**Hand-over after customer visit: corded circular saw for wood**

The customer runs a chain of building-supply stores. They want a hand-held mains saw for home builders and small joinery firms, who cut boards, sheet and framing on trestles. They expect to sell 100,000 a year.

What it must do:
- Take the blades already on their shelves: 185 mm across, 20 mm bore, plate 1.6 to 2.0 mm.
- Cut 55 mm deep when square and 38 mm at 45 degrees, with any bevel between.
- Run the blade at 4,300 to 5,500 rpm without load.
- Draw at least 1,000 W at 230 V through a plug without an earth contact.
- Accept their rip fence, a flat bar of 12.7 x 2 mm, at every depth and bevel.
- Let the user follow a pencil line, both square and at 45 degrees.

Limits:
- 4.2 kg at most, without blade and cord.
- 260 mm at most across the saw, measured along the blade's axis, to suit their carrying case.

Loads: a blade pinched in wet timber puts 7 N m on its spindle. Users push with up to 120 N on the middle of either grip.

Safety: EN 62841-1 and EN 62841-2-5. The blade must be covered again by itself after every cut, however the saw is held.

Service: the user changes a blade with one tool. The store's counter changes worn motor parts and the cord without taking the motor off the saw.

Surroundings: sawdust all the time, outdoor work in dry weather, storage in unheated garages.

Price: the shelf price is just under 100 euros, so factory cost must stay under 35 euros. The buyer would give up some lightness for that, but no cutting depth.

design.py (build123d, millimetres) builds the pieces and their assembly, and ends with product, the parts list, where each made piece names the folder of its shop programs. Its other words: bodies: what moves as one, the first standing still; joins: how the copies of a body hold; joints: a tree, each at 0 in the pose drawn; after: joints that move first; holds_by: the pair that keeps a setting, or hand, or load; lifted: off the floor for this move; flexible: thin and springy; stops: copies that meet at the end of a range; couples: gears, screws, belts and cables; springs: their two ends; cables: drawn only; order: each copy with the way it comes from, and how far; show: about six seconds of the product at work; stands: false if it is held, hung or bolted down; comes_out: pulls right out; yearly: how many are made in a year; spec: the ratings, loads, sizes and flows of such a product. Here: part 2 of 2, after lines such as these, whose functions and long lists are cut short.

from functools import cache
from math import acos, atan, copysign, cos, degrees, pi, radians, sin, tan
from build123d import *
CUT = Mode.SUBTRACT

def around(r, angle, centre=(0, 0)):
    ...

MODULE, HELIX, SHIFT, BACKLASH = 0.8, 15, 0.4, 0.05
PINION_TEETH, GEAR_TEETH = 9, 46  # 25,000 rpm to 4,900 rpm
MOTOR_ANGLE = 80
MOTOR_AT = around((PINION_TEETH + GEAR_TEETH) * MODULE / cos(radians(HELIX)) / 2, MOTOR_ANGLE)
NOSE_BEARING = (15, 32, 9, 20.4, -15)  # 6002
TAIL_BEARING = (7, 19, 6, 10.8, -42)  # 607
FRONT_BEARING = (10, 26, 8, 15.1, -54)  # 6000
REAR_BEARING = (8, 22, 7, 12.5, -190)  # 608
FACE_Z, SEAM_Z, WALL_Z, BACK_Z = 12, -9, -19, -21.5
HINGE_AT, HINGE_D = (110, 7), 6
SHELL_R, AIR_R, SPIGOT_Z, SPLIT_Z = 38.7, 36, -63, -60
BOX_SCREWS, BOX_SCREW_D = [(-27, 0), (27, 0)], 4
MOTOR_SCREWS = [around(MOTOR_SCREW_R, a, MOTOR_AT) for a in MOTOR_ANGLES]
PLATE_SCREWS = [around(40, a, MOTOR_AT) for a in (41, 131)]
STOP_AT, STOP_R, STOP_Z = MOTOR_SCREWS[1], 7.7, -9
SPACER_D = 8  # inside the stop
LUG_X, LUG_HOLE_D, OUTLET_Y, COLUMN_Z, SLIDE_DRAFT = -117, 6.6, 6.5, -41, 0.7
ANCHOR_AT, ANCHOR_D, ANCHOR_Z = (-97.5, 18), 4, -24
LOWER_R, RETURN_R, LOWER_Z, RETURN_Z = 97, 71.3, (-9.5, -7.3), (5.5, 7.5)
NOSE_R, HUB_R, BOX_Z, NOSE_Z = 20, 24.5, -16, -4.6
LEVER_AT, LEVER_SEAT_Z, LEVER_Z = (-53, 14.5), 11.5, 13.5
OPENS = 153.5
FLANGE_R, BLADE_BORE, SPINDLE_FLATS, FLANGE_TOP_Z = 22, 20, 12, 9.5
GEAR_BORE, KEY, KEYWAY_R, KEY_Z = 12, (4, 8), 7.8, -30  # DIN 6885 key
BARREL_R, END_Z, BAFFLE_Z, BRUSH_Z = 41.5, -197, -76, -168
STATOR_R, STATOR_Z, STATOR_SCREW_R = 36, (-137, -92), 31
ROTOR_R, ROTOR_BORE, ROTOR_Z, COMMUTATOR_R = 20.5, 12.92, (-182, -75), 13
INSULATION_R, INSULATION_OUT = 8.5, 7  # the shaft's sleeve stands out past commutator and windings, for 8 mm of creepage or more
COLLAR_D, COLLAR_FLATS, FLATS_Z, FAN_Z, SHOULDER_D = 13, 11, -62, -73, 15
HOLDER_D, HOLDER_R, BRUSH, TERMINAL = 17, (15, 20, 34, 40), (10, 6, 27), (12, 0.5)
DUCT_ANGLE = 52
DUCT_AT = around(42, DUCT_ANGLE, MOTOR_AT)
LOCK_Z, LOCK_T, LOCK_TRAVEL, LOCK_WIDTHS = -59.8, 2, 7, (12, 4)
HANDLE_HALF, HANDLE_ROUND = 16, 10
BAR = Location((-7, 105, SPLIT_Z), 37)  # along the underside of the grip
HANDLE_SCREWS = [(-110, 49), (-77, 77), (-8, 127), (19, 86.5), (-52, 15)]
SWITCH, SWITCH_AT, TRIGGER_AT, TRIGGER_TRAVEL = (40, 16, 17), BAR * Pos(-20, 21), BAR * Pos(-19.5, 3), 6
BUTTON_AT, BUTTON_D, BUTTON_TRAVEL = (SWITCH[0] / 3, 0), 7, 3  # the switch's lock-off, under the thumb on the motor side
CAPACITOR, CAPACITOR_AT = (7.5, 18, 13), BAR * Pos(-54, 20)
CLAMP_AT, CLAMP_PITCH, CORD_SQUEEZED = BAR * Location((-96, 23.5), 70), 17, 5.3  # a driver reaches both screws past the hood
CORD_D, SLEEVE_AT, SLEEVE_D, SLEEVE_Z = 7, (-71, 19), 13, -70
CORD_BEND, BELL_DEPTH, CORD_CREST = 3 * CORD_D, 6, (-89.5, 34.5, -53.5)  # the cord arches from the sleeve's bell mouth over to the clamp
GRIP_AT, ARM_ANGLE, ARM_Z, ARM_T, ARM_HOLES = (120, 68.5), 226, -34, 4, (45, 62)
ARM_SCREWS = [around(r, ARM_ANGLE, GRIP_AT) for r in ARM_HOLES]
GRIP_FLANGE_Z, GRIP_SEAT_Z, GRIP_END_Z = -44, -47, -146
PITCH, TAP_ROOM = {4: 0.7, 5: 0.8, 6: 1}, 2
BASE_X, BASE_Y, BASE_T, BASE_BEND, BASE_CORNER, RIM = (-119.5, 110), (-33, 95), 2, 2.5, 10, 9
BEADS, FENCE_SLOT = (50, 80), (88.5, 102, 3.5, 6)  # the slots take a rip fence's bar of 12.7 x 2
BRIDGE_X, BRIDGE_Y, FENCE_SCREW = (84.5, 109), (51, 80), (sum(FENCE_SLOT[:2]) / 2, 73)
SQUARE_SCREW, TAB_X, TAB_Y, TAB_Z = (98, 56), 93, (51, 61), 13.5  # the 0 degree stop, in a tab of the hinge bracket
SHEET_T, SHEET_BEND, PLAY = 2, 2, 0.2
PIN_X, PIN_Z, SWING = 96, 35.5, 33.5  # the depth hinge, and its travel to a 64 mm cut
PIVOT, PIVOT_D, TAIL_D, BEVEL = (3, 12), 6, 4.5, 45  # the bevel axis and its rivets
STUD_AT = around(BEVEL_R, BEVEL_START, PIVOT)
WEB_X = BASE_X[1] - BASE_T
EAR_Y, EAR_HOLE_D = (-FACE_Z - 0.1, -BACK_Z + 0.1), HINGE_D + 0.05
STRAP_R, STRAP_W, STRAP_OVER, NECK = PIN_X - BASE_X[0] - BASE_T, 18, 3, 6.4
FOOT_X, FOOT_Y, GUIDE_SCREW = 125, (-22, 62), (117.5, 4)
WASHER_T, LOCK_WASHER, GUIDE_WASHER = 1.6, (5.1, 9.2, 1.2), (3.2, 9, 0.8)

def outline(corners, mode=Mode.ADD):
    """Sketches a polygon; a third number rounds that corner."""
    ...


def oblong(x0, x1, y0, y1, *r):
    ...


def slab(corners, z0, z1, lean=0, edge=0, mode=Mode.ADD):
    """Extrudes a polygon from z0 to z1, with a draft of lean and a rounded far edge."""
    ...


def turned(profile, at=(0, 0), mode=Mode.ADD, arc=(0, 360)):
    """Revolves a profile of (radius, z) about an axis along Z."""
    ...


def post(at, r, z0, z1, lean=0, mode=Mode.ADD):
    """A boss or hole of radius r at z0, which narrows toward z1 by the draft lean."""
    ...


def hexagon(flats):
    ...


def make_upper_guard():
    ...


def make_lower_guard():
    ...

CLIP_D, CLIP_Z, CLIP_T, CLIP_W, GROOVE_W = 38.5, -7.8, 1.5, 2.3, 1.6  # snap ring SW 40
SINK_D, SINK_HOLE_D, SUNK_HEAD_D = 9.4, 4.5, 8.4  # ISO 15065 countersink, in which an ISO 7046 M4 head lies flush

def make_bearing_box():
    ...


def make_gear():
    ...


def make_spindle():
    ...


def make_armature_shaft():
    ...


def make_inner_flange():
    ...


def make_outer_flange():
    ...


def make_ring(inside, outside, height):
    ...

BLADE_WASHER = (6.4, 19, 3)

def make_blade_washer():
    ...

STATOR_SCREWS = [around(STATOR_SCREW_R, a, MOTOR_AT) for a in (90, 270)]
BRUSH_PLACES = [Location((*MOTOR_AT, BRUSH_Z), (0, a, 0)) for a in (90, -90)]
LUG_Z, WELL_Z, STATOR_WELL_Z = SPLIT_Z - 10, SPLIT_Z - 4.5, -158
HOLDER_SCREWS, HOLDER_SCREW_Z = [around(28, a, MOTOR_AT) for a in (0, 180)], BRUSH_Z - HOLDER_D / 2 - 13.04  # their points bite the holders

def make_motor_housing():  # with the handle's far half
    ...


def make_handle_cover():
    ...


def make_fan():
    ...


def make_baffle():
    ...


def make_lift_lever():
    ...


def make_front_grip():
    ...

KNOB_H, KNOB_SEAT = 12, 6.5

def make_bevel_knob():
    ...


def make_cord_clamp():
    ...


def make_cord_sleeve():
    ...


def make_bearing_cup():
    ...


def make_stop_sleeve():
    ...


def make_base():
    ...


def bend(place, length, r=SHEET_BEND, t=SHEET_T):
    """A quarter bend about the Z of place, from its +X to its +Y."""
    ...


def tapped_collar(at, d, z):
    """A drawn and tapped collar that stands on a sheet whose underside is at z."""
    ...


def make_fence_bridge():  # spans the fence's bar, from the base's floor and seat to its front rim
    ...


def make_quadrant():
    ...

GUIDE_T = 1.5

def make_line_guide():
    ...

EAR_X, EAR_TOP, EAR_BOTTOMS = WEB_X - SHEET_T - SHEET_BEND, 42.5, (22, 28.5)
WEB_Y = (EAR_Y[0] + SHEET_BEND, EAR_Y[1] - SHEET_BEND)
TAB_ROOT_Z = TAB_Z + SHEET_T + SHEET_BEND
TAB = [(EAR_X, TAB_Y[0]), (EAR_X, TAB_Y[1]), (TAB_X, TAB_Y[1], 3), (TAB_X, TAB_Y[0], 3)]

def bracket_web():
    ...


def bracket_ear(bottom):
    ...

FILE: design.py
@cache
def make_hinge_bracket():
    with BuildPart() as bracket:
        extrude(Plane.YZ.offset(WEB_X - SHEET_T) * bracket_web(), SHEET_T)
        for y, root, bottom, side in zip(EAR_Y, WEB_Y, EAR_BOTTOMS, (1, -1)):
            extrude(Plane.XZ.offset(-y) * bracket_ear(bottom), side * SHEET_T)
            bend(Location((EAR_X, root, bottom), -90 * (side > 0)), EAR_TOP - bottom)
        bend(Location((EAR_X, TAB_Y[1], TAB_ROOT_Z), (90, 0, -90)), TAB_Y[1] - TAB_Y[0])
        slab(TAB, TAB_Z, TAB_Z + SHEET_T)
        tapped_collar(SQUARE_SCREW, 4, TAB_Z)
        with BuildSketch(Plane.XZ), Locations((PIN_X, PIN_Z)):  # reamed in line through both ears
            Circle(EAR_HOLE_D / 2)
        extrude(amount=30, both=True, mode=CUT)
    return bracket.part


NECK_ANGLE = degrees(NECK / 2 / (STRAP_R - SHEET_T))
STRAP_FOOT_Z, SLOT_W, STRAP_END = PIVOT[1] - 6.3, NECK + 0.2, 4


@cache
def strap_foot():
    y = PIVOT[0]
    half = [(STRAP_W / 2, PIN_Z), (STRAP_W / 2, STRAP_FOOT_Z + 9, 8), (5, STRAP_FOOT_Z, 6)]
    with BuildSketch() as foot:
        outline([(y - u, *rest) for u, *rest in half] + [(y + u, *rest) for u, *rest in half[::-1]])
        with Locations(PIVOT):
            Circle(PIVOT_D / 2 + 0.08, mode=CUT)
        outline(oblong(y - SLOT_W / 2, y + SLOT_W / 2, PIN_Z - NECK / 2, PIN_Z), CUT)
    return foot.sketch


@cache
def make_depth_strap():
    with BuildPart() as strap:
        extrude(Plane.YZ.offset(PIN_X - STRAP_R) * strap_foot(), SHEET_T)
        with Locations(Location((PIN_X, PIVOT[0], PIN_Z), (90, 0, 0))):
            turned(oblong(STRAP_R - SHEET_T, STRAP_R, -STRAP_W / 2, STRAP_W / 2), arc=(180 - SWING - STRAP_OVER, 180))
            turned(oblong(STRAP_R - 3, STRAP_R + 1, -SLOT_W / 2, SLOT_W / 2), mode=CUT, arc=(180 - SWING - NECK_ANGLE, 180))
        fillet(strap.edges().filter_by(lambda edge: abs(edge.length - SHEET_T) < 0.01).group_by(Axis.Z)[-1], STRAP_END)
    return strap.part


PLATE_T = 1


@cache
def make_cover_plate():
    with BuildPart() as plate:
        turned(oblong(29, 44, WALL_Z, WALL_Z + PLATE_T), MOTOR_AT, arc=(7, 166))
        fillet(plate.edges().filter_by(Axis.Z), 1)
        for at in PLATE_SCREWS:
            post(at, 2.25, WALL_Z, WALL_Z + PLATE_T, mode=CUT)
    return plate.part


@cache
def make_grip_arm():
    with BuildPart() as arm:
        with BuildSketch():
            with Locations((ARM_HOLES[1] / 2, 0)):
                SlotCenterToCenter(ARM_HOLES[1], 21)
        extrude(amount=ARM_T)
        post((0, 0), 4.2, 0, ARM_T, mode=CUT)
        for x in ARM_HOLES:
            post((x, 0), 2.75, 0, ARM_T, mode=CUT)
    return arm.part


LOCK_BEND_X, LOCK_TAB, LOCK_SEAT_X = 50, 9, -13


@cache
def lock_plate():
    wide, narrow = (w / 2 for w in LOCK_WIDTHS)
    half = [(LOCK_BEND_X, wide), (35.6, wide), (35.1, 9), (17, 12, 4), (LOCK_SEAT_X, 12, 4), (LOCK_SEAT_X, narrow), (-39.3, narrow, 1)]
    with BuildSketch() as plate:
        outline(half + [(x, -y, *r) for x, y, *r in half[::-1]])
        Circle(8, mode=CUT)
        outline(oblong(0, LOCK_TRAVEL + COLLAR_D / 2, -COLLAR_FLATS / 2 - 0.2, COLLAR_FLATS / 2 + 0.2, 1), CUT)
    return plate.sketch


@cache
def make_spindle_lock():
    wide = LOCK_WIDTHS[0] / 2
    with BuildPart() as lock:
        extrude(lock_plate(), LOCK_T)
        bend(Location((LOCK_BEND_X, wide, LOCK_T + SHEET_BEND), (90, 0, -90)), 2 * wide)
        with BuildSketch(Plane.YZ.offset(LOCK_BEND_X + SHEET_BEND)):
            outline([(-wide, LOCK_T + SHEET_BEND), (wide, LOCK_T + SHEET_BEND), (wide, LOCK_T + SHEET_BEND + LOCK_TAB, 3), (-wide, LOCK_T + SHEET_BEND + LOCK_TAB, 3)])
        extrude(amount=LOCK_T)
    return lock.part


RIVET_HEAD, RIVET_SET, RIVET_ROUND = (5, 2), (3.3, 1.4), 1.2  # radius and height of the made and the set head
SHOULDER = SHEET_T + PLAY


@cache
def make_pivot_rivet():
    (head_r, head_h), (set_r, set_h), far = RIVET_HEAD, RIVET_SET, -SHOULDER - BASE_T
    with BuildPart() as rivet:
        turned([(0, head_h), (head_r, head_h, RIVET_ROUND), (head_r, 0), (PIVOT_D / 2, 0), (PIVOT_D / 2, -SHOULDER), (TAIL_D / 2, -SHOULDER), (TAIL_D / 2, far), (set_r, far), (set_r, far - set_h, 0.8), (0, far - set_h)])
    return rivet.part


# ---- Springs: wire, outside diameter, fitted length
SPRING_ENDS = Vector(-2.5, 25.8, -12.7), Vector(ANCHOR_AT[0] + 2.05, ANCHOR_AT[1] + 0.2, ANCHOR_Z + 9.9)
GUARD_SPRING = (0.7, 6.3, (SPRING_ENDS[1] - SPRING_ENDS[0]).length)
LOCK_SPRING = (0.6, 6.2, 23.2)
BRUSH_SPRING = (0.4, 5.5, HOLDER_R[2] - BRUSH[2])


def make_spring(wire, outside, length):
    return make_ring(outside - 2 * wire, outside, length)


# ---- Bought parts


def cross_recess(d, top):
    with PolarLocations(0, 2, angular_range=180):
        slab(oblong(-0.55 * d, 0.55 * d, -0.11 * d, 0.11 * d), top, top - 0.4 * d, 0, mode=CUT)


@cache
def make_pan_screw(d, length):
    across, high = {3: (5.6, 2.4), 3.5: (6.6, 2.9), 4: (8, 3.1), 4.2: (8, 3.5), 5: (9.5, 3.7)}[d]
    with BuildPart() as screw:
        turned([(0, -length), (d / 2 - 0.5, -length), (d / 2, 0.5 - length), (d / 2, 0), (across / 2, 0), (across / 2, high, 0.55 * high), (0, high)])
        cross_recess(d, high)
    return screw.part


def make_sunk_screw():
    r, head = BOX_SCREW_D / 2, SUNK_HEAD_D / 2
    with BuildPart() as screw:
        turned([(0, -12), (r - 0.5, -12), (r, -11.5), (r, r - SINK_D / 2), (head, head - SINK_D / 2), (head, 0), (0, 0)])
        cross_recess(BOX_SCREW_D, 0)
    return screw.part


def make_blade_bolt():
    with BuildPart() as bolt:
        turned([(0, -25), (2.4, -25), (3, -24.4), (3, 0), (5, 0), (5, 5.4), (4.5, 6), (0, 6)])
        slab(hexagon(5), 6, 2.7, mode=CUT)
    return bolt.part


def make_square_screw():  # a nylon patch keeps its setting
    with BuildPart() as screw:
        turned([(0, -10), (1.5, -10), (2, -9.5), (2, 0), (0, 0)])
        slab(hexagon(2), 0, -3.9, mode=CUT)
    return screw.part


def make_fence_screw():
    with BuildPart() as screw:
        turned([(0, -10), (2, -10), (2.5, -9.5), (2.5, 0), (5, 0), (5, 7.5, 1), (10, 7.5, 0.4), (10, 11.5, 0.4), (0, 11.5)])
    return screw.part


def make_grip_bolt():
    with BuildPart() as bolt:
        slab(hexagon(13), 0, 5.3)
        turned([(0, -25), (3.4, -25), (4, -24.4), (4, 0), (0, 0)])
    return bolt.part


def make_nut(d, flats, height):
    with BuildPart() as nut:
        slab(hexagon(flats), 0, height)
        turned([(d / 2, 0), (flats / 2, 0), (0.6 * flats, 0.8), (0.6 * flats, height - 0.8), (flats / 2, height), (d / 2, height)], mode=Mode.INTERSECT)
    return nut.part


def make_depth_bolt():
    with BuildPart() as bolt:
        turned([(0, -30), (2.4, -30), (3, -29.4), (3, 0), (7, 0), (7, 1), (4, 3, 6), (0, 3.1)])
        slab(oblong(-NECK / 2, NECK / 2, -NECK / 2, NECK / 2), 0, -3)
    return bolt.part


def make_wing_nut():
    with BuildPart() as nut:
        with BuildSketch(Plane.YZ):
            outline([(-4, 1), (4, 1), (10, 6, 5), (14, 13, 1.5), (9, 14.5, 2), (3.5, 5.5), (-3.5, 5.5), (-9, 14.5, 2), (-14, 13, 1.5), (-10, 6, 5)])
        extrude(amount=1.3, both=True)
        post((0, 0), 6, 0, 6, 10)
        post((0, 0), 3, 0, 15, mode=CUT)
    return nut.part


def make_stud():
    with BuildPart() as stud:
        turned([(0, -1.3), (4.7, -1.3, 0.5), (4.7, 0), (3, 0), (3, 21.4), (2.4, 22), (0, 22)])
    return stud.part


def make_hinge_pin():  # 6.5 across when free, drawn as it sits
    with BuildPart() as pin:
        turned(oblong(1.8, HINGE_D / 2, -24.75, 15.25), arc=(130, 470))
    return pin.part


def make_spring_anchor():
    r = ANCHOR_D / 2  # its grooves swell it to 4.2
    with BuildPart() as pin:
        turned([(0, 0), (r + 0.04, 0), (r, 6), (r, 9.2), (1.4, 9.2), (1.4, 10.6), (r, 10.6), (r, 12, 0.6), (0, 12)])
    return pin.part


def make_circlip():
    with BuildPart() as clip:
        turned(oblong(CLIP_D / 2, CLIP_D / 2 + CLIP_W, CLIP_Z, CLIP_Z + CLIP_T), arc=(-84, 264))
    return clip.part


@cache
def make_key():
    with BuildPart() as key:
        with BuildSketch(Plane.YZ):
            SlotOverall(KEY[1], KEY[0], rotation=90)
        extrude(amount=KEY[0])
    return key.part


def make_inner_ring(bore, outside, width, ring, z):
    return make_ring(bore, ring, width)


def make_outer_ring(bore, outside, width, ring, z):
    step = outside / 2 - (outside - ring) / 4
    with BuildPart() as outer:
        turned([(ring / 2, 0.3), (step, 0.3), (step, 0), (outside / 2, 0), (outside / 2, width), (step, width), (step, width - 0.3), (ring / 2, width - 0.3)])
    return outer.part


def make_rotor():
    (z0, z1), (rear, front), bore = STATOR_Z, ROTOR_Z, ROTOR_BORE / 2
    bars, coils = rear + INSULATION_OUT, front - INSULATION_OUT
    with BuildPart() as rotor:
        turned([(bore, coils), (18.5, coils, 6), (18.5, z1), (ROTOR_R, z1), (ROTOR_R, z0), (18.5, z0), (18.5, -151, 6), (14.5, -154), (14.5, -158), (COMMUTATOR_R, -158), (COMMUTATOR_R, bars), (bore, bars)])
        turned(oblong(bore, INSULATION_R, rear, front))
        for z in (z0 + 3, z1 - 11):  # balancing cuts, in two planes
            slab(oblong(ROTOR_R - 0.8, ROTOR_R, -2, 2), z, z + 8, mode=CUT)
    return rotor.part


def make_stator():
    z0, z1 = STATOR_Z
    with BuildPart() as stator:
        turned(oblong(ROTOR_R + 0.5, STATOR_R, z0, z1))
        for a in (0, 180):
            turned(oblong(23, 33, z0 - 14, z1 + 14, 4), arc=(a - 55, a + 55))
            turned(oblong(20, 26, z0, z1), mode=CUT, arc=(a + 62, a + 118))
            post(around(STATOR_SCREW_R, a + 90), 2.25, z0, z1, mode=CUT)
    return stator.part


CAP_Z = HOLDER_R[2] + TERMINAL[1]


def make_brush_holder():
    nose, shoulder, seat, mouth = HOLDER_R
    with BuildPart() as holder:
        turned([(0, nose), (7, nose), (7, shoulder), (HOLDER_D / 2 + 0.04, shoulder), (HOLDER_D / 2 + 0.04, mouth), (7, mouth), (7, seat), (0, seat)])
        slab(oblong(-BRUSH[0] / 2 - 0.1, BRUSH[0] / 2 + 0.1, -BRUSH[1] / 2 - 0.1, BRUSH[1] / 2 + 0.1), nose, seat, mode=CUT)
    return holder.part


def make_brush():
    with BuildPart() as brush:
        slab(oblong(-BRUSH[0] / 2, BRUSH[0] / 2, -BRUSH[1] / 2, BRUSH[1] / 2), 10, BRUSH[2])
        Cylinder(COMMUTATOR_R, 20, rotation=(0, 90, 0), mode=CUT)
    return brush.part


def make_brush_terminal():  # ends the pigtail; the cap clamps it on the holder's brass tube
    with BuildPart() as terminal:
        post((0, 0), TERMINAL[0] / 2, HOLDER_R[2], CAP_Z)
    return terminal.part


def make_brush_cap():
    with BuildPart() as cap:
        post((0, 0), 7, CAP_Z, HOLDER_R[3])
        slab(oblong(-5, 5, -0.8, 0.8), HOLDER_R[3], HOLDER_R[3] - 2, mode=CUT)
    return cap.part


def make_switch():
    with BuildPart() as switch:
        Box(*SWITCH)
        slab(oblong(-6.7, 7.7, -9, 2), -4.2, 4.2, mode=CUT)
        post(BUTTON_AT, BUTTON_D / 2 + 0.1, -SWITCH[2], 4 + BUTTON_TRAVEL, mode=CUT)
        slab(oblong(2.8, BUTTON_AT[0], -4, 0.2), 1.5, 4 + BUTTON_TRAVEL, mode=CUT)
    return switch.part


def make_lock_off_button():  # sprung outward, its lug blocks the trigger's stem until it is pressed
    end = -HANDLE_HALF - BUTTON_TRAVEL - 1.5
    with BuildPart() as button:
        turned([(0, end), (BUTTON_D / 2, end, 1), (BUTTON_D / 2, 4), (0, 4)], BUTTON_AT)
        slab(oblong(3, BUTTON_AT[0], -3.8, 0), 1.5, 4)
    return button.part


def make_trigger():
    with BuildPart() as trigger:
        slab([(-15, 0), (-15, -9.5, 3), (4, -9, 40), (15, -10.5, 2), (15, 0)], -7, 7)
        slab(oblong(-7, 7, 0, 14), -4, 4)
    return trigger.part


def make_capacitor():
    with BuildPart() as capacitor:
        Box(*CAPACITOR)
    return capacitor.part

def make_plug():  # CEE 7/17
    with BuildPart() as plug:
        turned([(0, 0), (6, 0), (7, 14), (15, 26, 8), (18, 40), (18, 56), (0, 56)])
        for x in (-9.5, 9.5):
            post((x, 0), 2.4, 56, 75)
    return plug.part


AT_PIN = Pos(PIN_X, 0, PIN_Z) * Rot(90, 0, 0) * Rot(Z=-SWING) * Pos(-HINGE_AT[0], -HINGE_AT[1])
SHOE = Pos(Z=LOWER_R - AT_PIN.position.Z)
SAW = SHOE * AT_PIN
MOTOR, ARBOR = SAW * Pos(MOTOR_AT), SAW * Rot(Z=MOTOR_ANGLE)
DEPTH_BOLT = SAW * Location((0, HINGE_AT[1], -PIVOT[0]), (0, -90, 0))  # its Z points out of the lug
STUD = SHOE * Location((0, *STUD_AT), (0, 90, 0))  # its Z points forward
KNOB_X = BASE_X[1] + SHEET_T + WASHER_T
PLUG = Location((-20, 215, 18), (0, 90, 0))
FLIP = Rot(180, 0, 0)

if __name__ == "__main__":
    washer = make_ring(6.4, 12, WASHER_T)
    assembly = Compound(children=[
        SAW * make_upper_guard(),  # Upper guard-1
        SAW * make_cover_plate(),  # Cover plate-1
        *[SAW * Pos(*at, WALL_Z + PLATE_T) * make_pan_screw(4, 8) for at in PLATE_SCREWS],  # Short screw
        SAW * make_stop_sleeve(),  # Stop sleeve-1
        SAW * Pos(*STOP_AT, WALL_Z) * make_ring(5.3, SPACER_D, STOP_Z - WALL_Z),  # Stop spacer-1
        SAW * Pos(*STOP_AT, STOP_Z) * make_pan_screw(5, 20),  # Stop screw-1
        SAW * make_bearing_box(),  # Bearing box-1
        *[SAW * Pos(*at, BOX_Z) * make_sunk_screw() for at in BOX_SCREWS],  # Box screw
        SAW * make_lower_guard(),  # Lower guard-1
        SAW * make_circlip(),  # Circlip-1
        SAW * Plane(SPRING_ENDS[0], z_dir=SPRING_ENDS[1] - SPRING_ENDS[0]).location * make_spring(*GUARD_SPRING),  # Guard spring-1
        SAW * Pos(*ANCHOR_AT, ANCHOR_Z) * make_spring_anchor(),  # Spring anchor-1
        SAW * make_lift_lever(),  # Lift lever-1
        SAW * Pos(*LEVER_AT, LEVER_Z) * make_pan_screw(4, 8),  # Short screw-3
        ARBOR * make_spindle(),  # Spindle-1
        ARBOR * Pos(GEAR_BORE / 2 - 2.5, 0, KEY_Z) * make_key(),  # Key-1
        ARBOR * make_gear(),  # Gear-1
        SAW * Pos(Z=NOSE_BEARING[4]) * make_inner_ring(*NOSE_BEARING),  # Nose bearing inner-1
        SAW * Pos(Z=NOSE_BEARING[4]) * make_outer_ring(*NOSE_BEARING),  # Nose bearing outer-1
        SAW * Pos(Z=TAIL_BEARING[4]) * make_inner_ring(*TAIL_BEARING),  # Tail bearing inner-1
        SAW * Pos(Z=TAIL_BEARING[4]) * make_outer_ring(*TAIL_BEARING),  # Tail bearing outer-1
        ARBOR * make_inner_flange(),  # Inner flange-1
        ARBOR * make_outer_flange(),  # Outer flange-1
        ARBOR * Pos(Z=FLANGE_TOP_Z) * make_blade_washer(),  # Blade washer-1
        ARBOR * Pos(Z=FLANGE_TOP_Z + BLADE_WASHER[2]) * make_blade_bolt(),  # Blade bolt-1
        MOTOR * make_armature_shaft(),  # Armature shaft-1
        MOTOR * make_rotor(),  # Rotor-1
        MOTOR * make_fan(),  # Fan-1
        MOTOR * Pos(Z=FRONT_BEARING[4]) * make_inner_ring(*FRONT_BEARING),  # Front bearing inner-1
        MOTOR * Pos(Z=FRONT_BEARING[4]) * make_outer_ring(*FRONT_BEARING),  # Front bearing outer-1
        MOTOR * Pos(Z=REAR_BEARING[4]) * make_inner_ring(*REAR_BEARING),  # Rear bearing inner-1
        MOTOR * Pos(Z=REAR_BEARING[4]) * make_outer_ring(*REAR_BEARING),  # Rear bearing outer-1
        MOTOR * Pos(Z=REAR_BEARING[4]) * make_bearing_cup(),  # Bearing cup-1
        MOTOR * Pos(Z=LOCK_Z) * make_spindle_lock(),  # Spindle lock-1
        MOTOR * Location((LOCK_SEAT_X, 0, LOCK_Z + LOCK_T / 2), (0, -90, 0)) * make_spring(*LOCK_SPRING),  # Lock spring-1
        SAW * make_motor_housing(),  # Motor housing-1
        *[SAW * Pos(*at, LUG_Z - LOCK_WASHER[2]) * FLIP * make_pan_screw(5, 40) for at in MOTOR_SCREWS],  # Motor screw
        MOTOR * make_stator(),  # Stator-1
        *[SAW * Pos(*at, STATOR_Z[1]) * make_pan_screw(4.2, 60) for at in STATOR_SCREWS],  # Stator screw
        MOTOR * make_baffle(),  # Baffle-1
        *[SAW * place * make_brush_holder() for place in BRUSH_PLACES],  # Brush holder
        *[SAW * Pos(*at, HOLDER_SCREW_Z) * FLIP * make_pan_screw(3.5, 13) for at in HOLDER_SCREWS],  # Holder screw
        *[SAW * place * make_brush() for place in BRUSH_PLACES],  # Brush
        *[SAW * place * Pos(Z=BRUSH[2]) * make_spring(*BRUSH_SPRING) for place in BRUSH_PLACES],  # Brush spring
        *[SAW * place * make_brush_terminal() for place in BRUSH_PLACES],  # Brush terminal
        *[SAW * place * make_brush_cap() for place in BRUSH_PLACES],  # Brush cap
        SAW * make_handle_cover(),  # Handle cover-1
        *[SAW * Pos(*at, WELL_Z) * FLIP * make_pan_screw(4.2, 16) for at in HANDLE_SCREWS],  # Handle screw
        SAW * SWITCH_AT * make_switch(),  # Switch-1
        SAW * TRIGGER_AT * make_trigger(),  # Trigger-1
        SAW * SWITCH_AT * make_lock_off_button(),  # Lock-off button-1
        SAW * CAPACITOR_AT * make_capacitor(),  # Capacitor-1
        SAW * Pos(*SLEEVE_AT, SLEEVE_Z) * make_cord_sleeve(),  # Cord sleeve-1
        SAW * CLAMP_AT * make_cord_clamp(),  # Cord clamp-1
        *[SAW * CLAMP_AT * Pos(0, side * CLAMP_PITCH / 2, 3) * make_pan_screw(3.5, 13) for side in (-1, 1)],  # Clamp screw
        PLUG * make_plug(),  # Plug-1
        SAW * Location((*GRIP_AT, ARM_Z), ARM_ANGLE) * make_grip_arm(),  # Grip arm-1
        *[SAW * Pos(*at, ARM_Z - LOCK_WASHER[2]) * FLIP * make_pan_screw(5, 16) for at in ARM_SCREWS],  # Arm screw
        *[SAW * Pos(*at, z) * FLIP * make_ring(*LOCK_WASHER) for places, z in ((MOTOR_SCREWS, LUG_Z), (ARM_SCREWS, ARM_Z)) for at in places],  # Lock washer
        SAW * Pos(GRIP_AT) * make_front_grip(),  # Front grip-1
        SAW * Pos(*GRIP_AT, GRIP_SEAT_Z) * FLIP * make_grip_bolt(),  # Grip bolt-1
        SAW * Pos(*GRIP_AT, ARM_Z + ARM_T) * make_nut(8, 13, 6.8),  # Grip nut-1
        SAW * Pos(HINGE_AT) * make_hinge_pin(),  # Hinge pin-1
        DEPTH_BOLT * Pos(Z=STRAP_R - SHEET_T - HINGE_AT[0] - 0.1) * FLIP * make_depth_bolt(),  # Depth bolt-1
        DEPTH_BOLT * Pos(Z=-LUG_X) * washer,  # Washer-1
        DEPTH_BOLT * Pos(Z=-LUG_X + WASHER_T) * make_ring(6.1, 11.8, WASHER_T),  # Spring washer-1
        DEPTH_BOLT * Pos(Z=-LUG_X + 2 * WASHER_T) * make_wing_nut(),  # Wing nut-1
        SHOE * make_base(),  # Base-1
        SHOE * make_quadrant(),  # Quadrant-1
        SHOE * make_fence_bridge(),  # Fence bridge-1
        SHOE * Pos(*FENCE_SCREW, FENCE_SLOT[2] + 10) * make_fence_screw(),  # Fence screw-1
        SHOE * make_line_guide(),  # Line guide-1
        SHOE * Pos(*GUIDE_SCREW, SHEET_T + GUIDE_T) * make_ring(*GUIDE_WASHER),  # Guide washer-1
        SHOE * Pos(*GUIDE_SCREW, SHEET_T + GUIDE_T + GUIDE_WASHER[2]) * make_pan_screw(3, 4),  # Guide screw-1
        SHOE * make_hinge_bracket(),  # Hinge bracket-1
        SHOE * Pos(*SQUARE_SCREW, RIM + SHEET_T + 10) * make_square_screw(),  # Square screw-1
        SHOE * make_depth_strap(),  # Depth strap-1
        SHOE * Location((BASE_X[1] - BASE_T - SHOULDER, *PIVOT), (0, -90, 0)) * make_pivot_rivet(),  # Pivot rivet-1
        SHOE * Location((BASE_X[0] + BASE_T + SHOULDER, *PIVOT), (0, 90, 0)) * make_pivot_rivet(),  # Pivot rivet-2
        STUD * Pos(Z=WEB_X - SHEET_T) * make_stud(),  # Bevel stud-1
        STUD * Pos(Z=WEB_X) * make_ring(6.4, 12, BASE_T),  # Spacer washer-1
        STUD * Pos(Z=KNOB_X - WASHER_T) * washer,  # Washer-2
        STUD * Location((0, 0, KNOB_X), 90) * make_bevel_knob(),  # Bevel knob-1
        STUD * Location((0, 0, KNOB_X + KNOB_SEAT), 90) * make_nut(6, 10, 5.2),  # Knob nut-1
    ])


def spot(frame, *xyz):
    return [round(v, 3) for v in (frame * Pos(*xyz)).position]


def way(frame, *xyz):
    return [round(v, 5) for v in (frame * Pos(*xyz)).position - frame.position]


def copies(name, *numbers):
    return [f"{name}-{n}" for n in numbers]


def made(name, material, finish, **more):
    return {name: {"folder": name.lower().replace(" ", "_"), "material": material, "finish": finish, **more}}


def bearing(name, kind):
    return {f"{name} bearing {ring}": {"bought": f"BEARING {kind}", "material": "bearing steel 100Cr6", "finish": "steel"} for ring in ("inner", "outer")}


def rings(name):
    return [f"{name} bearing {ring}-1" for ring in ("inner", "outer")]


def thread(male, d, pitch, z0, z1):
    return [{"male": male, "d": d, "pitch": pitch, "from": [0, 0, z0], "to": [0, 0, z1]}]


def put(what, side=None, travel=None, **more):
    return {"put": [what] if isinstance(what, str) else what, **({"from": side, "travel": travel} if side else {}), **more}


def behind_hood(lift):
    """The way out of the handle: toward the hood, then up along its back."""
    return [way(SAW, 0, 0, lift), way(SAW, *around(130, 117), 0)]


def lead(d, finish, *points):
    """A wire on the saw's body; each point is a frame, and a place and a direction in it."""
    return {"d": d, "finish": finish, "through": [["saw", spot(frame, *at), way(frame, *to)] for frame, at, to in points]}


def motor_lead(colour, v, z, *end):
    """From the switch down the handle's front leg and through the duct to a field coil."""
    return lead(2, colour, (GRIP, (0, v, 0), X), (GRIP, (5.5, 11, z), (0, -1, 0)), (SAW, (-0.5, 105, SPLIT_Z + z), (1, -1.7, 0)), (SAW, (13.5, 83, SPLIT_Z + z), (1, -1.7, 0)),
                (DUCT, (2.5, z - 4.5, SPLIT_Z - 2), DOWN), (DUCT, (2.5, z - 4.5, BAFFLE_Z), DOWN), *end)


BLADE_SIDE, MOTOR_SIDE, FRONT, REAR, UP = [0, -1, 0], [0, 1, 0], [1, 0, 0], [-1, 0, 0], [0, 0, 1]
GREY, BLUE, BLACK, JAPAN = "#b4b7b3 paint", "#0b76ab plastic", "#2b2d30 plastic", "#16181b paint"
X, DOWN, GRIP, DUCT = (1, 0, 0), (0, 0, -1), SAW * BAR, SAW * Location(DUCT_AT, DUCT_ANGLE)
LIVE, NEUTRAL = "brown plastic", "blue plastic"
BRUSH_UNIT = "carbon brush 6 x 10 x 15 with copper pigtail, brass terminal and spring of 2.2 N, free length 21"
SWITCH_UNIT = "trigger switch with lock-off button, two-pole, momentary, 250 V 10 A, 6 mm at 15 N"
STEEL, STRONG, CAST, NYLON = "steel DC01", "structural steel S355", "aluminium A380", "PA6-GF30"  # the S355 is cold-forming strip, S355MC

product = {
    "name": "Circular saw 185 mm",
    "yearly": 100000,
    "stands": False,  # held in both hands; set down, it leans on the base's edge and on the lower guard or the motor's end
    "pieces": {
        **made("Upper guard", CAST, GREY), **made("Lower guard", CAST, GREY), **made("Bearing box", CAST, "aluminium"),
        **made("Spindle", "alloy steel 42CrMo4", "steel"), **made("Gear", "case-hardening steel 16MnCr5", "steel"),
        **made("Armature shaft", "alloy steel 42CrMo4", "steel"),
        **made("Inner flange", "sintered steel", "blackened steel"), **made("Outer flange", "sintered steel", "blackened steel"),
        **made("Motor housing", NYLON + " V0", BLUE), **made("Handle cover", NYLON + " V0", BLUE),
        **made("Fan", NYLON, BLACK), **made("Baffle", NYLON + " V0", BLACK), **made("Cord clamp", NYLON + " V0", BLACK),
        **made("Lift lever", NYLON, BLACK), **made("Front grip", NYLON, BLACK), **made("Bevel knob", NYLON, BLACK),
        **made("Cord sleeve", "rubber CR", "black rubber"), **made("Stop sleeve", "rubber NBR", "black rubber"), **made("Bearing cup", "rubber NBR", "black rubber"),
        **made("Base", STEEL, JAPAN), **made("Quadrant", STEEL, JAPAN), **made("Fence bridge", STEEL, JAPAN), **made("Line guide", STEEL, JAPAN),
        **made("Hinge bracket", STEEL, "blackened steel"), **made("Depth strap", STRONG, "blackened steel"), **made("Grip arm", STRONG, JAPAN),
        **made("Cover plate", STEEL, "zinc steel"), **made("Spindle lock", STRONG, "zinc steel"), **made("Blade washer", "steel C45", "blackened steel"),
        **made("Pivot rivet", "cold-heading steel C10C", "blackened steel", set=True),
        **made("Guard spring", "spring steel", "blackened steel"), **made("Lock spring", "spring steel", "steel"),
        **bearing("Nose", "6002 2RS"), **bearing("Tail", "607 2RS"),
        **bearing("Front", "6000 2RZ C3"), **bearing("Rear", "608 2RZ C3"),  # seals that don't rub, good for 34,000 rpm and more
        "Short screw": {"bought": "ISO7045 M4x8", "finish": "blackened steel"},
        "Guide screw": {"bought": "ISO7045 M3x4", "finish": "blackened steel"},
        "Guide washer": {"bought": "large washer ISO 7093 M3", "material": "steel", "finish": "blackened steel"},
        "Spacer washer": {"bought": "washer 6.4 x 12 x 2", "material": "steel", "finish": "blackened steel"},
        "Stop spacer": {"bought": "spacer sleeve 5.3 x 8 x 10", "material": "steel", "finish": "zinc steel"},
        "Stop screw": {"bought": "ISO7045 M5x20"},
        "Motor screw": {"bought": "ISO7045 M5x40"},
        "Arm screw": {"bought": "ISO7045 M5x16"},
        "Lock washer": {"bought": "spring lock washer DIN 127 M5", "material": "spring steel", "finish": "blackened steel"},
        "Box screw": {"bought": "countersunk cross-recess screw ISO 7046 M4 x 12", "material": "steel", "finish": "zinc steel", "threads": thread(True, BOX_SCREW_D, PITCH[BOX_SCREW_D], -2.7, -12)},
        "Stator screw": {"bought": "TAPPING 4.2x60"},
        "Handle screw": {"bought": "TAPPING 4.2x16", "finish": "blackened steel"},
        "Clamp screw": {"bought": "TAPPING 3.5x13"},
        "Holder screw": {"bought": "TAPPING 3.5x13"},
        "Blade bolt": {"bought": "ISO4762 M6x25"},
        "Square screw": {"bought": "self-locking set screw ISO 4026 M4 x 10 with nylon patch", "material": "steel", "finish": "blackened steel", "threads": thread(True, 4, 0.7, 0, -10)},
        "Fence screw": {"bought": "knurled thumb screw DIN 464 M5 x 10", "material": "steel", "finish": "blackened steel", "threads": thread(True, 5, 0.8, 0, -10)},
        "Grip bolt": {"bought": "ISO4017 M8x25"},
        "Grip nut": {"bought": "ISO4032 M8", "finish": "blackened steel"},
        "Knob nut": {"bought": "ISO4032 M6"},
        "Bevel stud": {"bought": "self-clinching stud with raised head M6 x 22", "material": "steel", "finish": "blackened steel", "threads": thread(True, 6, 1, 3, 22)},
        "Washer": {"bought": "ISO7089 M6"},
        "Spring washer": {"bought": "spring lock washer DIN 127 M6", "material": "spring steel", "finish": "blackened steel"},
        "Depth bolt": {"bought": "cup head square neck bolt ISO 8678 M6 x 30", "material": "steel", "finish": "zinc steel", "threads": thread(True, 6, 1, -5, -30)},
        "Wing nut": {"bought": "wing nut M6, American form", "material": "steel", "finish": "nickel", "threads": thread(False, 6, 1, 0, 6)},
        "Hinge pin": {"bought": "slotted spring pin ISO 8752 6 x 40", "material": "spring steel", "finish": "blackened steel"},
        "Spring anchor": {"bought": "grooved pin with neck DIN 1469 C 4 x 12", "material": "steel", "finish": "zinc steel"},
        "Circlip": {"bought": "snap ring for shafts SW 40, 2.3 x 1.5", "material": "spring steel", "finish": "blackened steel", "flexible": True},
        "Key": {"bought": "parallel key DIN 6885 A 4 x 4 x 8", "material": "steel C45", "finish": "steel"},
        # Stator and rotor come from the winder as a matched pair; the field drives the rotor across a 0.5 air gap, and windings are drawn solid
        "Stator": {"bought": "wound field 72 x 45 of a universal motor 230 V 1100 W 25000 rpm", "material": "steel", "finish": "dark grey steel", "grams": 820},
        "Rotor": {"bought": "armature core 41 x 45 with commutator and insulating sleeve, wound on the shaft, skimmed and balanced to G2.5", "material": "steel", "finish": "copper", "grams": 560},
        "Brush holder": {"bought": "brush holder 6 x 10, brass in phenolic", "material": "bakelite", "finish": "black plastic", "threads": thread(False, 14, 1, *HOLDER_R[2:])},
        "Brush cap": {"bought": "brush holder cap M14 x 1", "material": "bakelite", "finish": "black plastic", "threads": thread(True, 14, 1, CAP_Z, HOLDER_R[3])},
        "Brush": {"bought": BRUSH_UNIT, "material": "carbon", "finish": "dark grey", "grams": 2},
        "Brush spring": {"bought": BRUSH_UNIT, "material": "stainless steel 304", "finish": "steel", "grams": 0.2},
        "Brush terminal": {"bought": BRUSH_UNIT, "material": "brass C260", "finish": "brass"},
        **{name: {"bought": SWITCH_UNIT, "material": "PA6", "finish": "black plastic", "grams": grams} for name, grams in (("Switch", 25), ("Trigger", 5), ("Lock-off button", 1))},
        "Capacitor": {"bought": "suppression capacitor X2 0.22 uF 275 V with 1 Mohm bleeder and insulated leads", "material": "PP", "finish": "yellow plastic", "grams": 3},
        "Plug": {"bought": "mains plug CEE 7/17 moulded on a 2 x 1.0 mm2 cord", "material": "PVC", "finish": "black plastic", "grams": 45},
    },
    "bodies": {
        "saw": ["Upper guard-1"],
        "bracket": ["Hinge bracket-1", "Depth strap-1", "Square screw-1", "Bevel stud-1", "Spacer washer-1", "Washer-2"],  # bracket and strap each turn on a rivet, and only the saw links them
        "base": ["Base-1", "Quadrant-1", "Fence bridge-1", "Line guide-1", "Guide washer-1", "Guide screw-1", *copies("Pivot rivet", 1, 2)],
        "fence screw": ["Fence screw-1"],
        "knob": ["Bevel knob-1", "Knob nut-1"],
        "depth bolt": ["Depth bolt-1"],
        "wing nut": ["Wing nut-1"],
        "guard": ["Lower guard-1", "Lift lever-1", "Short screw-3"],
        "spindle": ["Spindle-1", "Key-1", "Gear-1", "Nose bearing inner-1", "Tail bearing inner-1", "Inner flange-1", "Outer flange-1", "Blade washer-1", "Blade bolt-1"],
        "armature": ["Armature shaft-1", "Rotor-1", "Fan-1", "Front bearing inner-1", "Rear bearing inner-1"],
        "trigger": ["Trigger-1"],
        "button": ["Lock-off button-1"],
        "lock": ["Spindle lock-1"],
    },

    "joins": [
        ["Quadrant-1", "Base-1", "weld"], ["Fence bridge-1", "Base-1", "weld"],  # MIG seams; a jig holds sole and foot on one plate, and pins the pivot's hole and the slot
        *[[rivet, "Base-1", "stake"] for rivet in copies("Pivot rivet", 1, 2)],
        # The stud is clinched, the key is a P9 fit, and rotor and fan sit on knurls; all are drawn plain
        *[[a, b, "press"] for a, b in (
            ("Bevel stud-1", "Hinge bracket-1"), ("Knob nut-1", "Bevel knob-1"), ("Hinge pin-1", "Upper guard-1"), ("Spring anchor-1", "Upper guard-1"),
            ("Gear-1", "Spindle-1"), ("Key-1", "Spindle-1"), ("Rotor-1", "Armature shaft-1"), ("Fan-1", "Armature shaft-1"),
            ("Nose bearing inner-1", "Spindle-1"), ("Tail bearing inner-1", "Spindle-1"),
            ("Front bearing inner-1", "Armature shaft-1"), ("Rear bearing inner-1", "Armature shaft-1"),
            ("Nose bearing outer-1", "Bearing box-1"), ("Tail bearing outer-1", "Upper guard-1"),
            ("Front bearing outer-1", "Upper guard-1"), ("Rear bearing outer-1", "Bearing cup-1"), ("Bearing cup-1", "Motor housing-1"),
            ("Stator-1", "Motor housing-1"), ("Brush holder-1", "Motor housing-1"), ("Brush holder-2", "Motor housing-1"), ("Cord sleeve-1", "Motor housing-1"),
            ("Stop spacer-1", "Stop sleeve-1"))],
        ["Circlip-1", "Bearing box-1", "snap"],
    ],
    "joints": [
        {"name": "motor", "type": "hinge", "on": "saw", "moves": "armature", "at": spot(MOTOR, 0, 0, -100), "axis": BLADE_SIDE},
        {"name": "spindle", "type": "hinge", "on": "saw", "moves": "spindle", "at": spot(SAW, 0, 0, -20), "axis": BLADE_SIDE},
        {"name": "lock-off", "type": "slide", "on": "saw", "moves": "button", "at": spot(SAW * SWITCH_AT, *BUTTON_AT, 0), "axis": BLADE_SIDE, "range": [0, BUTTON_TRAVEL]},
        {"name": "trigger", "type": "slide", "on": "saw", "moves": "trigger", "at": spot(SAW * TRIGGER_AT, 0, 10, 0), "axis": way(GRIP, 0, 1, 0), "range": [0, TRIGGER_TRAVEL], "after": {"lock-off": BUTTON_TRAVEL}},
        {"name": "lock", "type": "slide", "on": "saw", "moves": "lock", "at": spot(MOTOR, 0, 0, LOCK_Z + 1), "axis": way(SAW, -1, 0, 0), "range": [0, LOCK_TRAVEL]},
        {"name": "guard", "type": "hinge", "on": "saw", "moves": "guard", "at": spot(SAW, 0, 0, -11), "axis": MOTOR_SIDE, "range": [0, OPENS]},
        {"name": "depth bolt", "type": "slide", "on": "saw", "moves": "depth bolt", "at": spot(DEPTH_BOLT, 0, 0, -LUG_X), "axis": way(DEPTH_BOLT, 0, 0, -1), "range": [0, 1], "after": {"wing nut": 360}, "holds_by": ["Depth bolt-1", "Depth strap-1"]},
        {"name": "wing nut", "type": "screw", "on": "depth bolt", "moves": "wing nut", "at": spot(DEPTH_BOLT, 0, 0, -LUG_X), "axis": way(DEPTH_BOLT, 0, 0, 1), "pitch": 1, "range": [0, 12 * 360], "comes_out": True},
        {"name": "depth", "type": "hinge", "on": "saw", "moves": "bracket", "at": spot(SHOE, PIN_X, 5, PIN_Z), "axis": MOTOR_SIDE, "range": [0, SWING], "after": {"wing nut": 180}, "holds_by": ["Depth strap-1", "Upper guard-1"]},
        {"name": "knob", "type": "screw", "on": "bracket", "moves": "knob", "at": spot(STUD, 0, 0, KNOB_X), "axis": FRONT, "pitch": 1, "range": [0, 13 * 360], "comes_out": True},
        {"name": "bevel", "type": "hinge", "on": "bracket", "moves": "base", "at": spot(SHOE, 0, *PIVOT), "axis": REAR, "range": [0, BEVEL], "after": {"knob": 180}, "holds_by": ["Washer-2", "Quadrant-1"], "lifted": True},
        {"name": "fence screw", "type": "screw", "on": "base", "moves": "fence screw", "at": spot(SHOE, *FENCE_SCREW, RIM), "axis": UP, "pitch": PITCH[5], "range": [0, 12 * 360], "comes_out": True},
    ],
    "stops": [
        {"joint": "guard", "at": 0, "between": ["Lower guard-1", "Stop sleeve-1"]},
        {"joint": "guard", "at": OPENS, "between": ["Lift lever-1", "Upper guard-1"]},
        *[{"joint": "depth", "at": a, "between": ["Depth strap-1", "Depth bolt-1"]} for a in (0, SWING)],
        {"joint": "bevel", "at": 0, "between": ["Fence bridge-1", "Square screw-1"]},
        {"joint": "bevel", "at": BEVEL, "between": ["Quadrant-1", "Bevel stud-1"]},
        {"joint": "lock", "at": 0, "between": ["Spindle lock-1", "Upper guard-1"]},
        {"joint": "lock", "at": LOCK_TRAVEL, "between": ["Spindle lock-1", "Armature shaft-1"]},  # it enters at two places in a turn of the armature
    ],
    "couples": [{"follows": "spindle", "drive": "motor", "ratio": -PINION_TEETH / GEAR_TEETH, "between": ["Gear-1", "Armature shaft-1"]}],
    "springs": [
        # The guard's spring is hooked at both ends and winds round the hub as the guard opens; it is drawn straight
        {"copy": "Guard spring-1", "from": ["guard", spot(SAW, *SPRING_ENDS[0])], "to": ["saw", spot(SAW, *SPRING_ENDS[1])]},
        {"copy": "Lock spring-1", "from": ["lock", spot(MOTOR, LOCK_SEAT_X, 0, LOCK_Z + 1)], "to": ["saw", spot(MOTOR, LOCK_SEAT_X - LOCK_SPRING[2], 0, LOCK_Z + 1)]},
    ],
    "cables": [
        lead(CORD_D, "black rubber", (PLUG, (0, 0, 0), DOWN), *[(SAW, (*SLEEVE_AT, SLEEVE_Z + z), UP) for z in (-60, -BELL_DEPTH)],
             (SAW, CORD_CREST, (*around(1, 125), -0.04)), *[(SAW * CLAMP_AT, (u, 0, -CORD_SQUEEZED / 2), X) for u in (0, 5)]),
        *[lead(2.4, colour, (SAW * CLAMP_AT, (5, side * 1.3, -CORD_SQUEEZED / 2), X), *[(GRIP, (u, 32.5 + side * 1.3, 0), X) for u in (-76, -52)], (GRIP, (-40, 21 + side * 4, 0), (1, -1, 0)))
          for colour, side in ((LIVE, -1), (NEUTRAL, 1))],
        *[lead(1.4, BLACK, (SAW * CAPACITOR_AT, (CAPACITOR[0] / 2, side * 4, 0), X), (GRIP, (-40, 21 + side * 4, 0), X)) for side in (-1, 1)],
        motor_lead(LIVE, 17, 3.3, (DUCT, (-9, -1.2, -85), (-1, 0, 0))),
        motor_lead(NEUTRAL, 25, 5.7, (DUCT, (-4, 1.5, -83), (-1, 0.3, 0)), *[(MOTOR * Rot(Z=a), (r, 0, -83), (-0.1, 1, 0)) for a, r in ((66, 34.7), (95, 32), (125, 29))]),
        *[lead(1.6, BLACK, (MOTOR * Rot(Z=a), (23, 16, STATOR_Z[0] - 14), DOWN), (MOTOR * Rot(Z=a), (16.5, 7, BRUSH_Z), (0, -1, 0))) for a in (0, 180)],
        *[lead(1.2, "copper", *[(SAW * place, (0, 0, r), UP) for r in (BRUSH[2], HOLDER_R[2])]) for place in BRUSH_PLACES],
    ],
    # Screws without a lock washer and the grip's nut, but not the blade's bolt, get thread-locking compound, and the gear case gets grease
    "order": [
        put("Upper guard-1"), put("Spring anchor-1", MOTOR_SIDE, 20),
        # The winder builds the rotor on the finished shaft, against its shoulder: core, sleeve, commutator, windings, varnish. With the fan on,
        # the commutator is turned on the journals and the set is balanced in two planes. It is drawn as one pressing
        {"group": "armature", "steps": [
            put("Armature shaft-1"), put("Rotor-1", MOTOR_SIDE, 120), put("Fan-1", BLADE_SIDE, 55),
            {"group": "lock", "steps": [put("Spindle lock-1"), put("Lock spring-1", way(SAW, -1, 0, 0), 30)]}, put("@lock", BLADE_SIDE, 40),
            put(rings("Front"), BLADE_SIDE, 35), put(rings("Rear"), MOTOR_SIDE, 12), put("Bearing cup-1", MOTOR_SIDE, 12)]},
        put("@armature", MOTOR_SIDE, 50),
        {"group": "motor", "steps": [
            put("Motor housing-1"), put(copies("Brush holder", 1), way(SAW, 1, 0, 0), 30), put(copies("Brush holder", 2), way(SAW, -1, 0, 0), 30),
            put(copies("Holder screw", 1, 2), MOTOR_SIDE, 25), put("Stator-1", BLADE_SIDE, 100), put(copies("Stator screw", 1, 2), BLADE_SIDE, 100), put("Baffle-1", BLADE_SIDE, 25),
            put("Cord sleeve-1", BLADE_SIDE, 80)]},
        put("@motor", MOTOR_SIDE, 155), put(copies("Lock washer", 1, 2, 3), MOTOR_SIDE, 10), put(copies("Motor screw", 1, 2, 3), MOTOR_SIDE, 45),
        *[put([f"{name}-{n}" for name in names], way(SAW, side, 0, 0), 35) for n, side in ((1, 1), (2, -1)) for names in (("Brush", "Brush spring", "Brush terminal"), ("Brush cap",))],
        # Cord, switch and cover go in between handle and hood, so they can be changed with the motor on
        put("Cord clamp-1", path=behind_hood(12)), put(copies("Clamp screw", 1, 2), BLADE_SIDE, 75),
        put(["Switch-1", "Trigger-1", "Lock-off button-1"], path=behind_hood(23)), put("Capacitor-1", path=behind_hood(12)),
        put("Handle cover-1", path=behind_hood(10.2)), put(copies("Handle screw", 1, 2, 3, 4, 5), MOTOR_SIDE, 35),
        {"group": "spindle", "steps": [
            put("Spindle-1"), put(rings("Nose"), BLADE_SIDE, 28), put("Bearing box-1", BLADE_SIDE, 35),
            put("Key-1", way(ARBOR, 1, 0, 0), 10), put("Gear-1", MOTOR_SIDE, 22), put(rings("Tail"), MOTOR_SIDE, 10)]},
        put("@spindle", BLADE_SIDE, 60, lead=-pi * GEAR_TEETH * MODULE / sin(radians(HELIX)), at=spot(SAW, 0, 0, 0)),
        put(copies("Box screw", 1, 2), BLADE_SIDE, 45),
        put("Cover plate-1", BLADE_SIDE, 35), put(copies("Short screw", 1, 2), BLADE_SIDE, 42),
        put("Stop sleeve-1", BLADE_SIDE, 35), put("Stop spacer-1", BLADE_SIDE, 35), put("Stop screw-1", BLADE_SIDE, 45),
        # The spring is hung on its anchor here, and is stretched to the guard as that goes on
        put("Guard spring-1", path=[way(SAW, 34, 2.5, 1), way(SAW, 0, 0, 30)]), put("Lower guard-1", BLADE_SIDE, 35), put("Circlip-1", BLADE_SIDE, 20),
        {"group": "base", "steps": [
            put("Base-1"), put("Fence bridge-1", UP, 15), put("Quadrant-1", FRONT, 15), put("Line guide-1", UP, 10), put("Guide washer-1", UP, 10), put("Guide screw-1", UP, 15),
            {"group": "bracket", "steps": [put("Hinge bracket-1"), put("Bevel stud-1", REAR, 25), put("Spacer washer-1", FRONT, 25)]},
            put("@bracket", REAR, 25), put("Square screw-1", UP, 15), put("Fence screw-1", UP, 15), put("Pivot rivet-1", REAR, 12), put("Depth strap-1", FRONT, 10), put("Pivot rivet-2", FRONT, 12),
            put("Washer-2", FRONT, 20), {"group": "knob", "steps": [put("Bevel knob-1"), put("Knob nut-1", FRONT, 10)]}, put("@knob", FRONT, 20)]},
        put("@base", path=[[0, 0, -14], [-2.2, 0, -17], [-9, 0, -25]], turn={"at": spot(SHOE, PIN_X, 0, PIN_Z), "axis": BLADE_SIDE, "angle": 11}), put("Hinge pin-1", BLADE_SIDE, 45),
        put("Depth bolt-1", path=[way(SAW, 33, 0, 0), way(SAW, 50, 35, 1), way(SAW, 0, 0, 30)]),
        *[put(f"{name}-1", way(SAW, -1, 0, 0), 20) for name in ("Washer", "Spring washer", "Wing nut")],
        put("Lift lever-1", BLADE_SIDE, 15), put("Short screw-3", BLADE_SIDE, 15),
        {"group": "grip", "steps": [put("Front grip-1"), put("Grip bolt-1", MOTOR_SIDE, 130), put("Grip arm-1", BLADE_SIDE, 15), put("Grip nut-1", BLADE_SIDE, 12)]},
        put("@grip", MOTOR_SIDE, 20), put(copies("Lock washer", 4, 5), MOTOR_SIDE, 10), put(copies("Arm screw", 1, 2), MOTOR_SIDE, 20),
        *[put(f"{name}-1", BLADE_SIDE, 30) for name in ("Inner flange", "Outer flange", "Blade washer", "Blade bolt")],
        put("Plug-1", UP, 30),  # it comes moulded on the cord, which is wired in before the cord clamp and the handle cover go on
    ],
    "show": [
        {"move": {"wing nut": 180}, "seconds": 0.5},
        {"move": {"depth": SWING}, "seconds": 1},
        {"move": {"wing nut": 0, "lock-off": BUTTON_TRAVEL}, "seconds": 0.4},
        {"move": {"trigger": TRIGGER_TRAVEL}, "seconds": 0.3},
        {"move": {"motor": -3680, "guard": 145}, "seconds": 2, "steady": True},
        {"move": {"motor": -5520, "guard": 0}, "seconds": 1, "steady": True},
        {"move": {"trigger": 0, "wing nut": 180}, "seconds": 0.4},
        {"move": {"lock-off": 0, "depth": 0}, "seconds": 1},
    ],
    "spec": {
        "volts": 230, "watts": 1100, "grams": 3700,
        "work": [{"drive": "motor", "by": "motor", "rated": 350, "out": "spindle", "newtons": 1500}],
        "loads": [{"joint": "spindle", "newton_metres": 8}, *[{"on": held, "newtons": 150, "way": [0.7, 0, -0.7]} for held in ("Front grip-1", "Motor housing-1")]],
        "flows": [{"of": "air", "in": spot(MOTOR, *around(27, 55), END_Z + 1), "out": spot(MOTOR, *around(33, 60), WALL_Z - 4), "bore": 3}],
    },
}
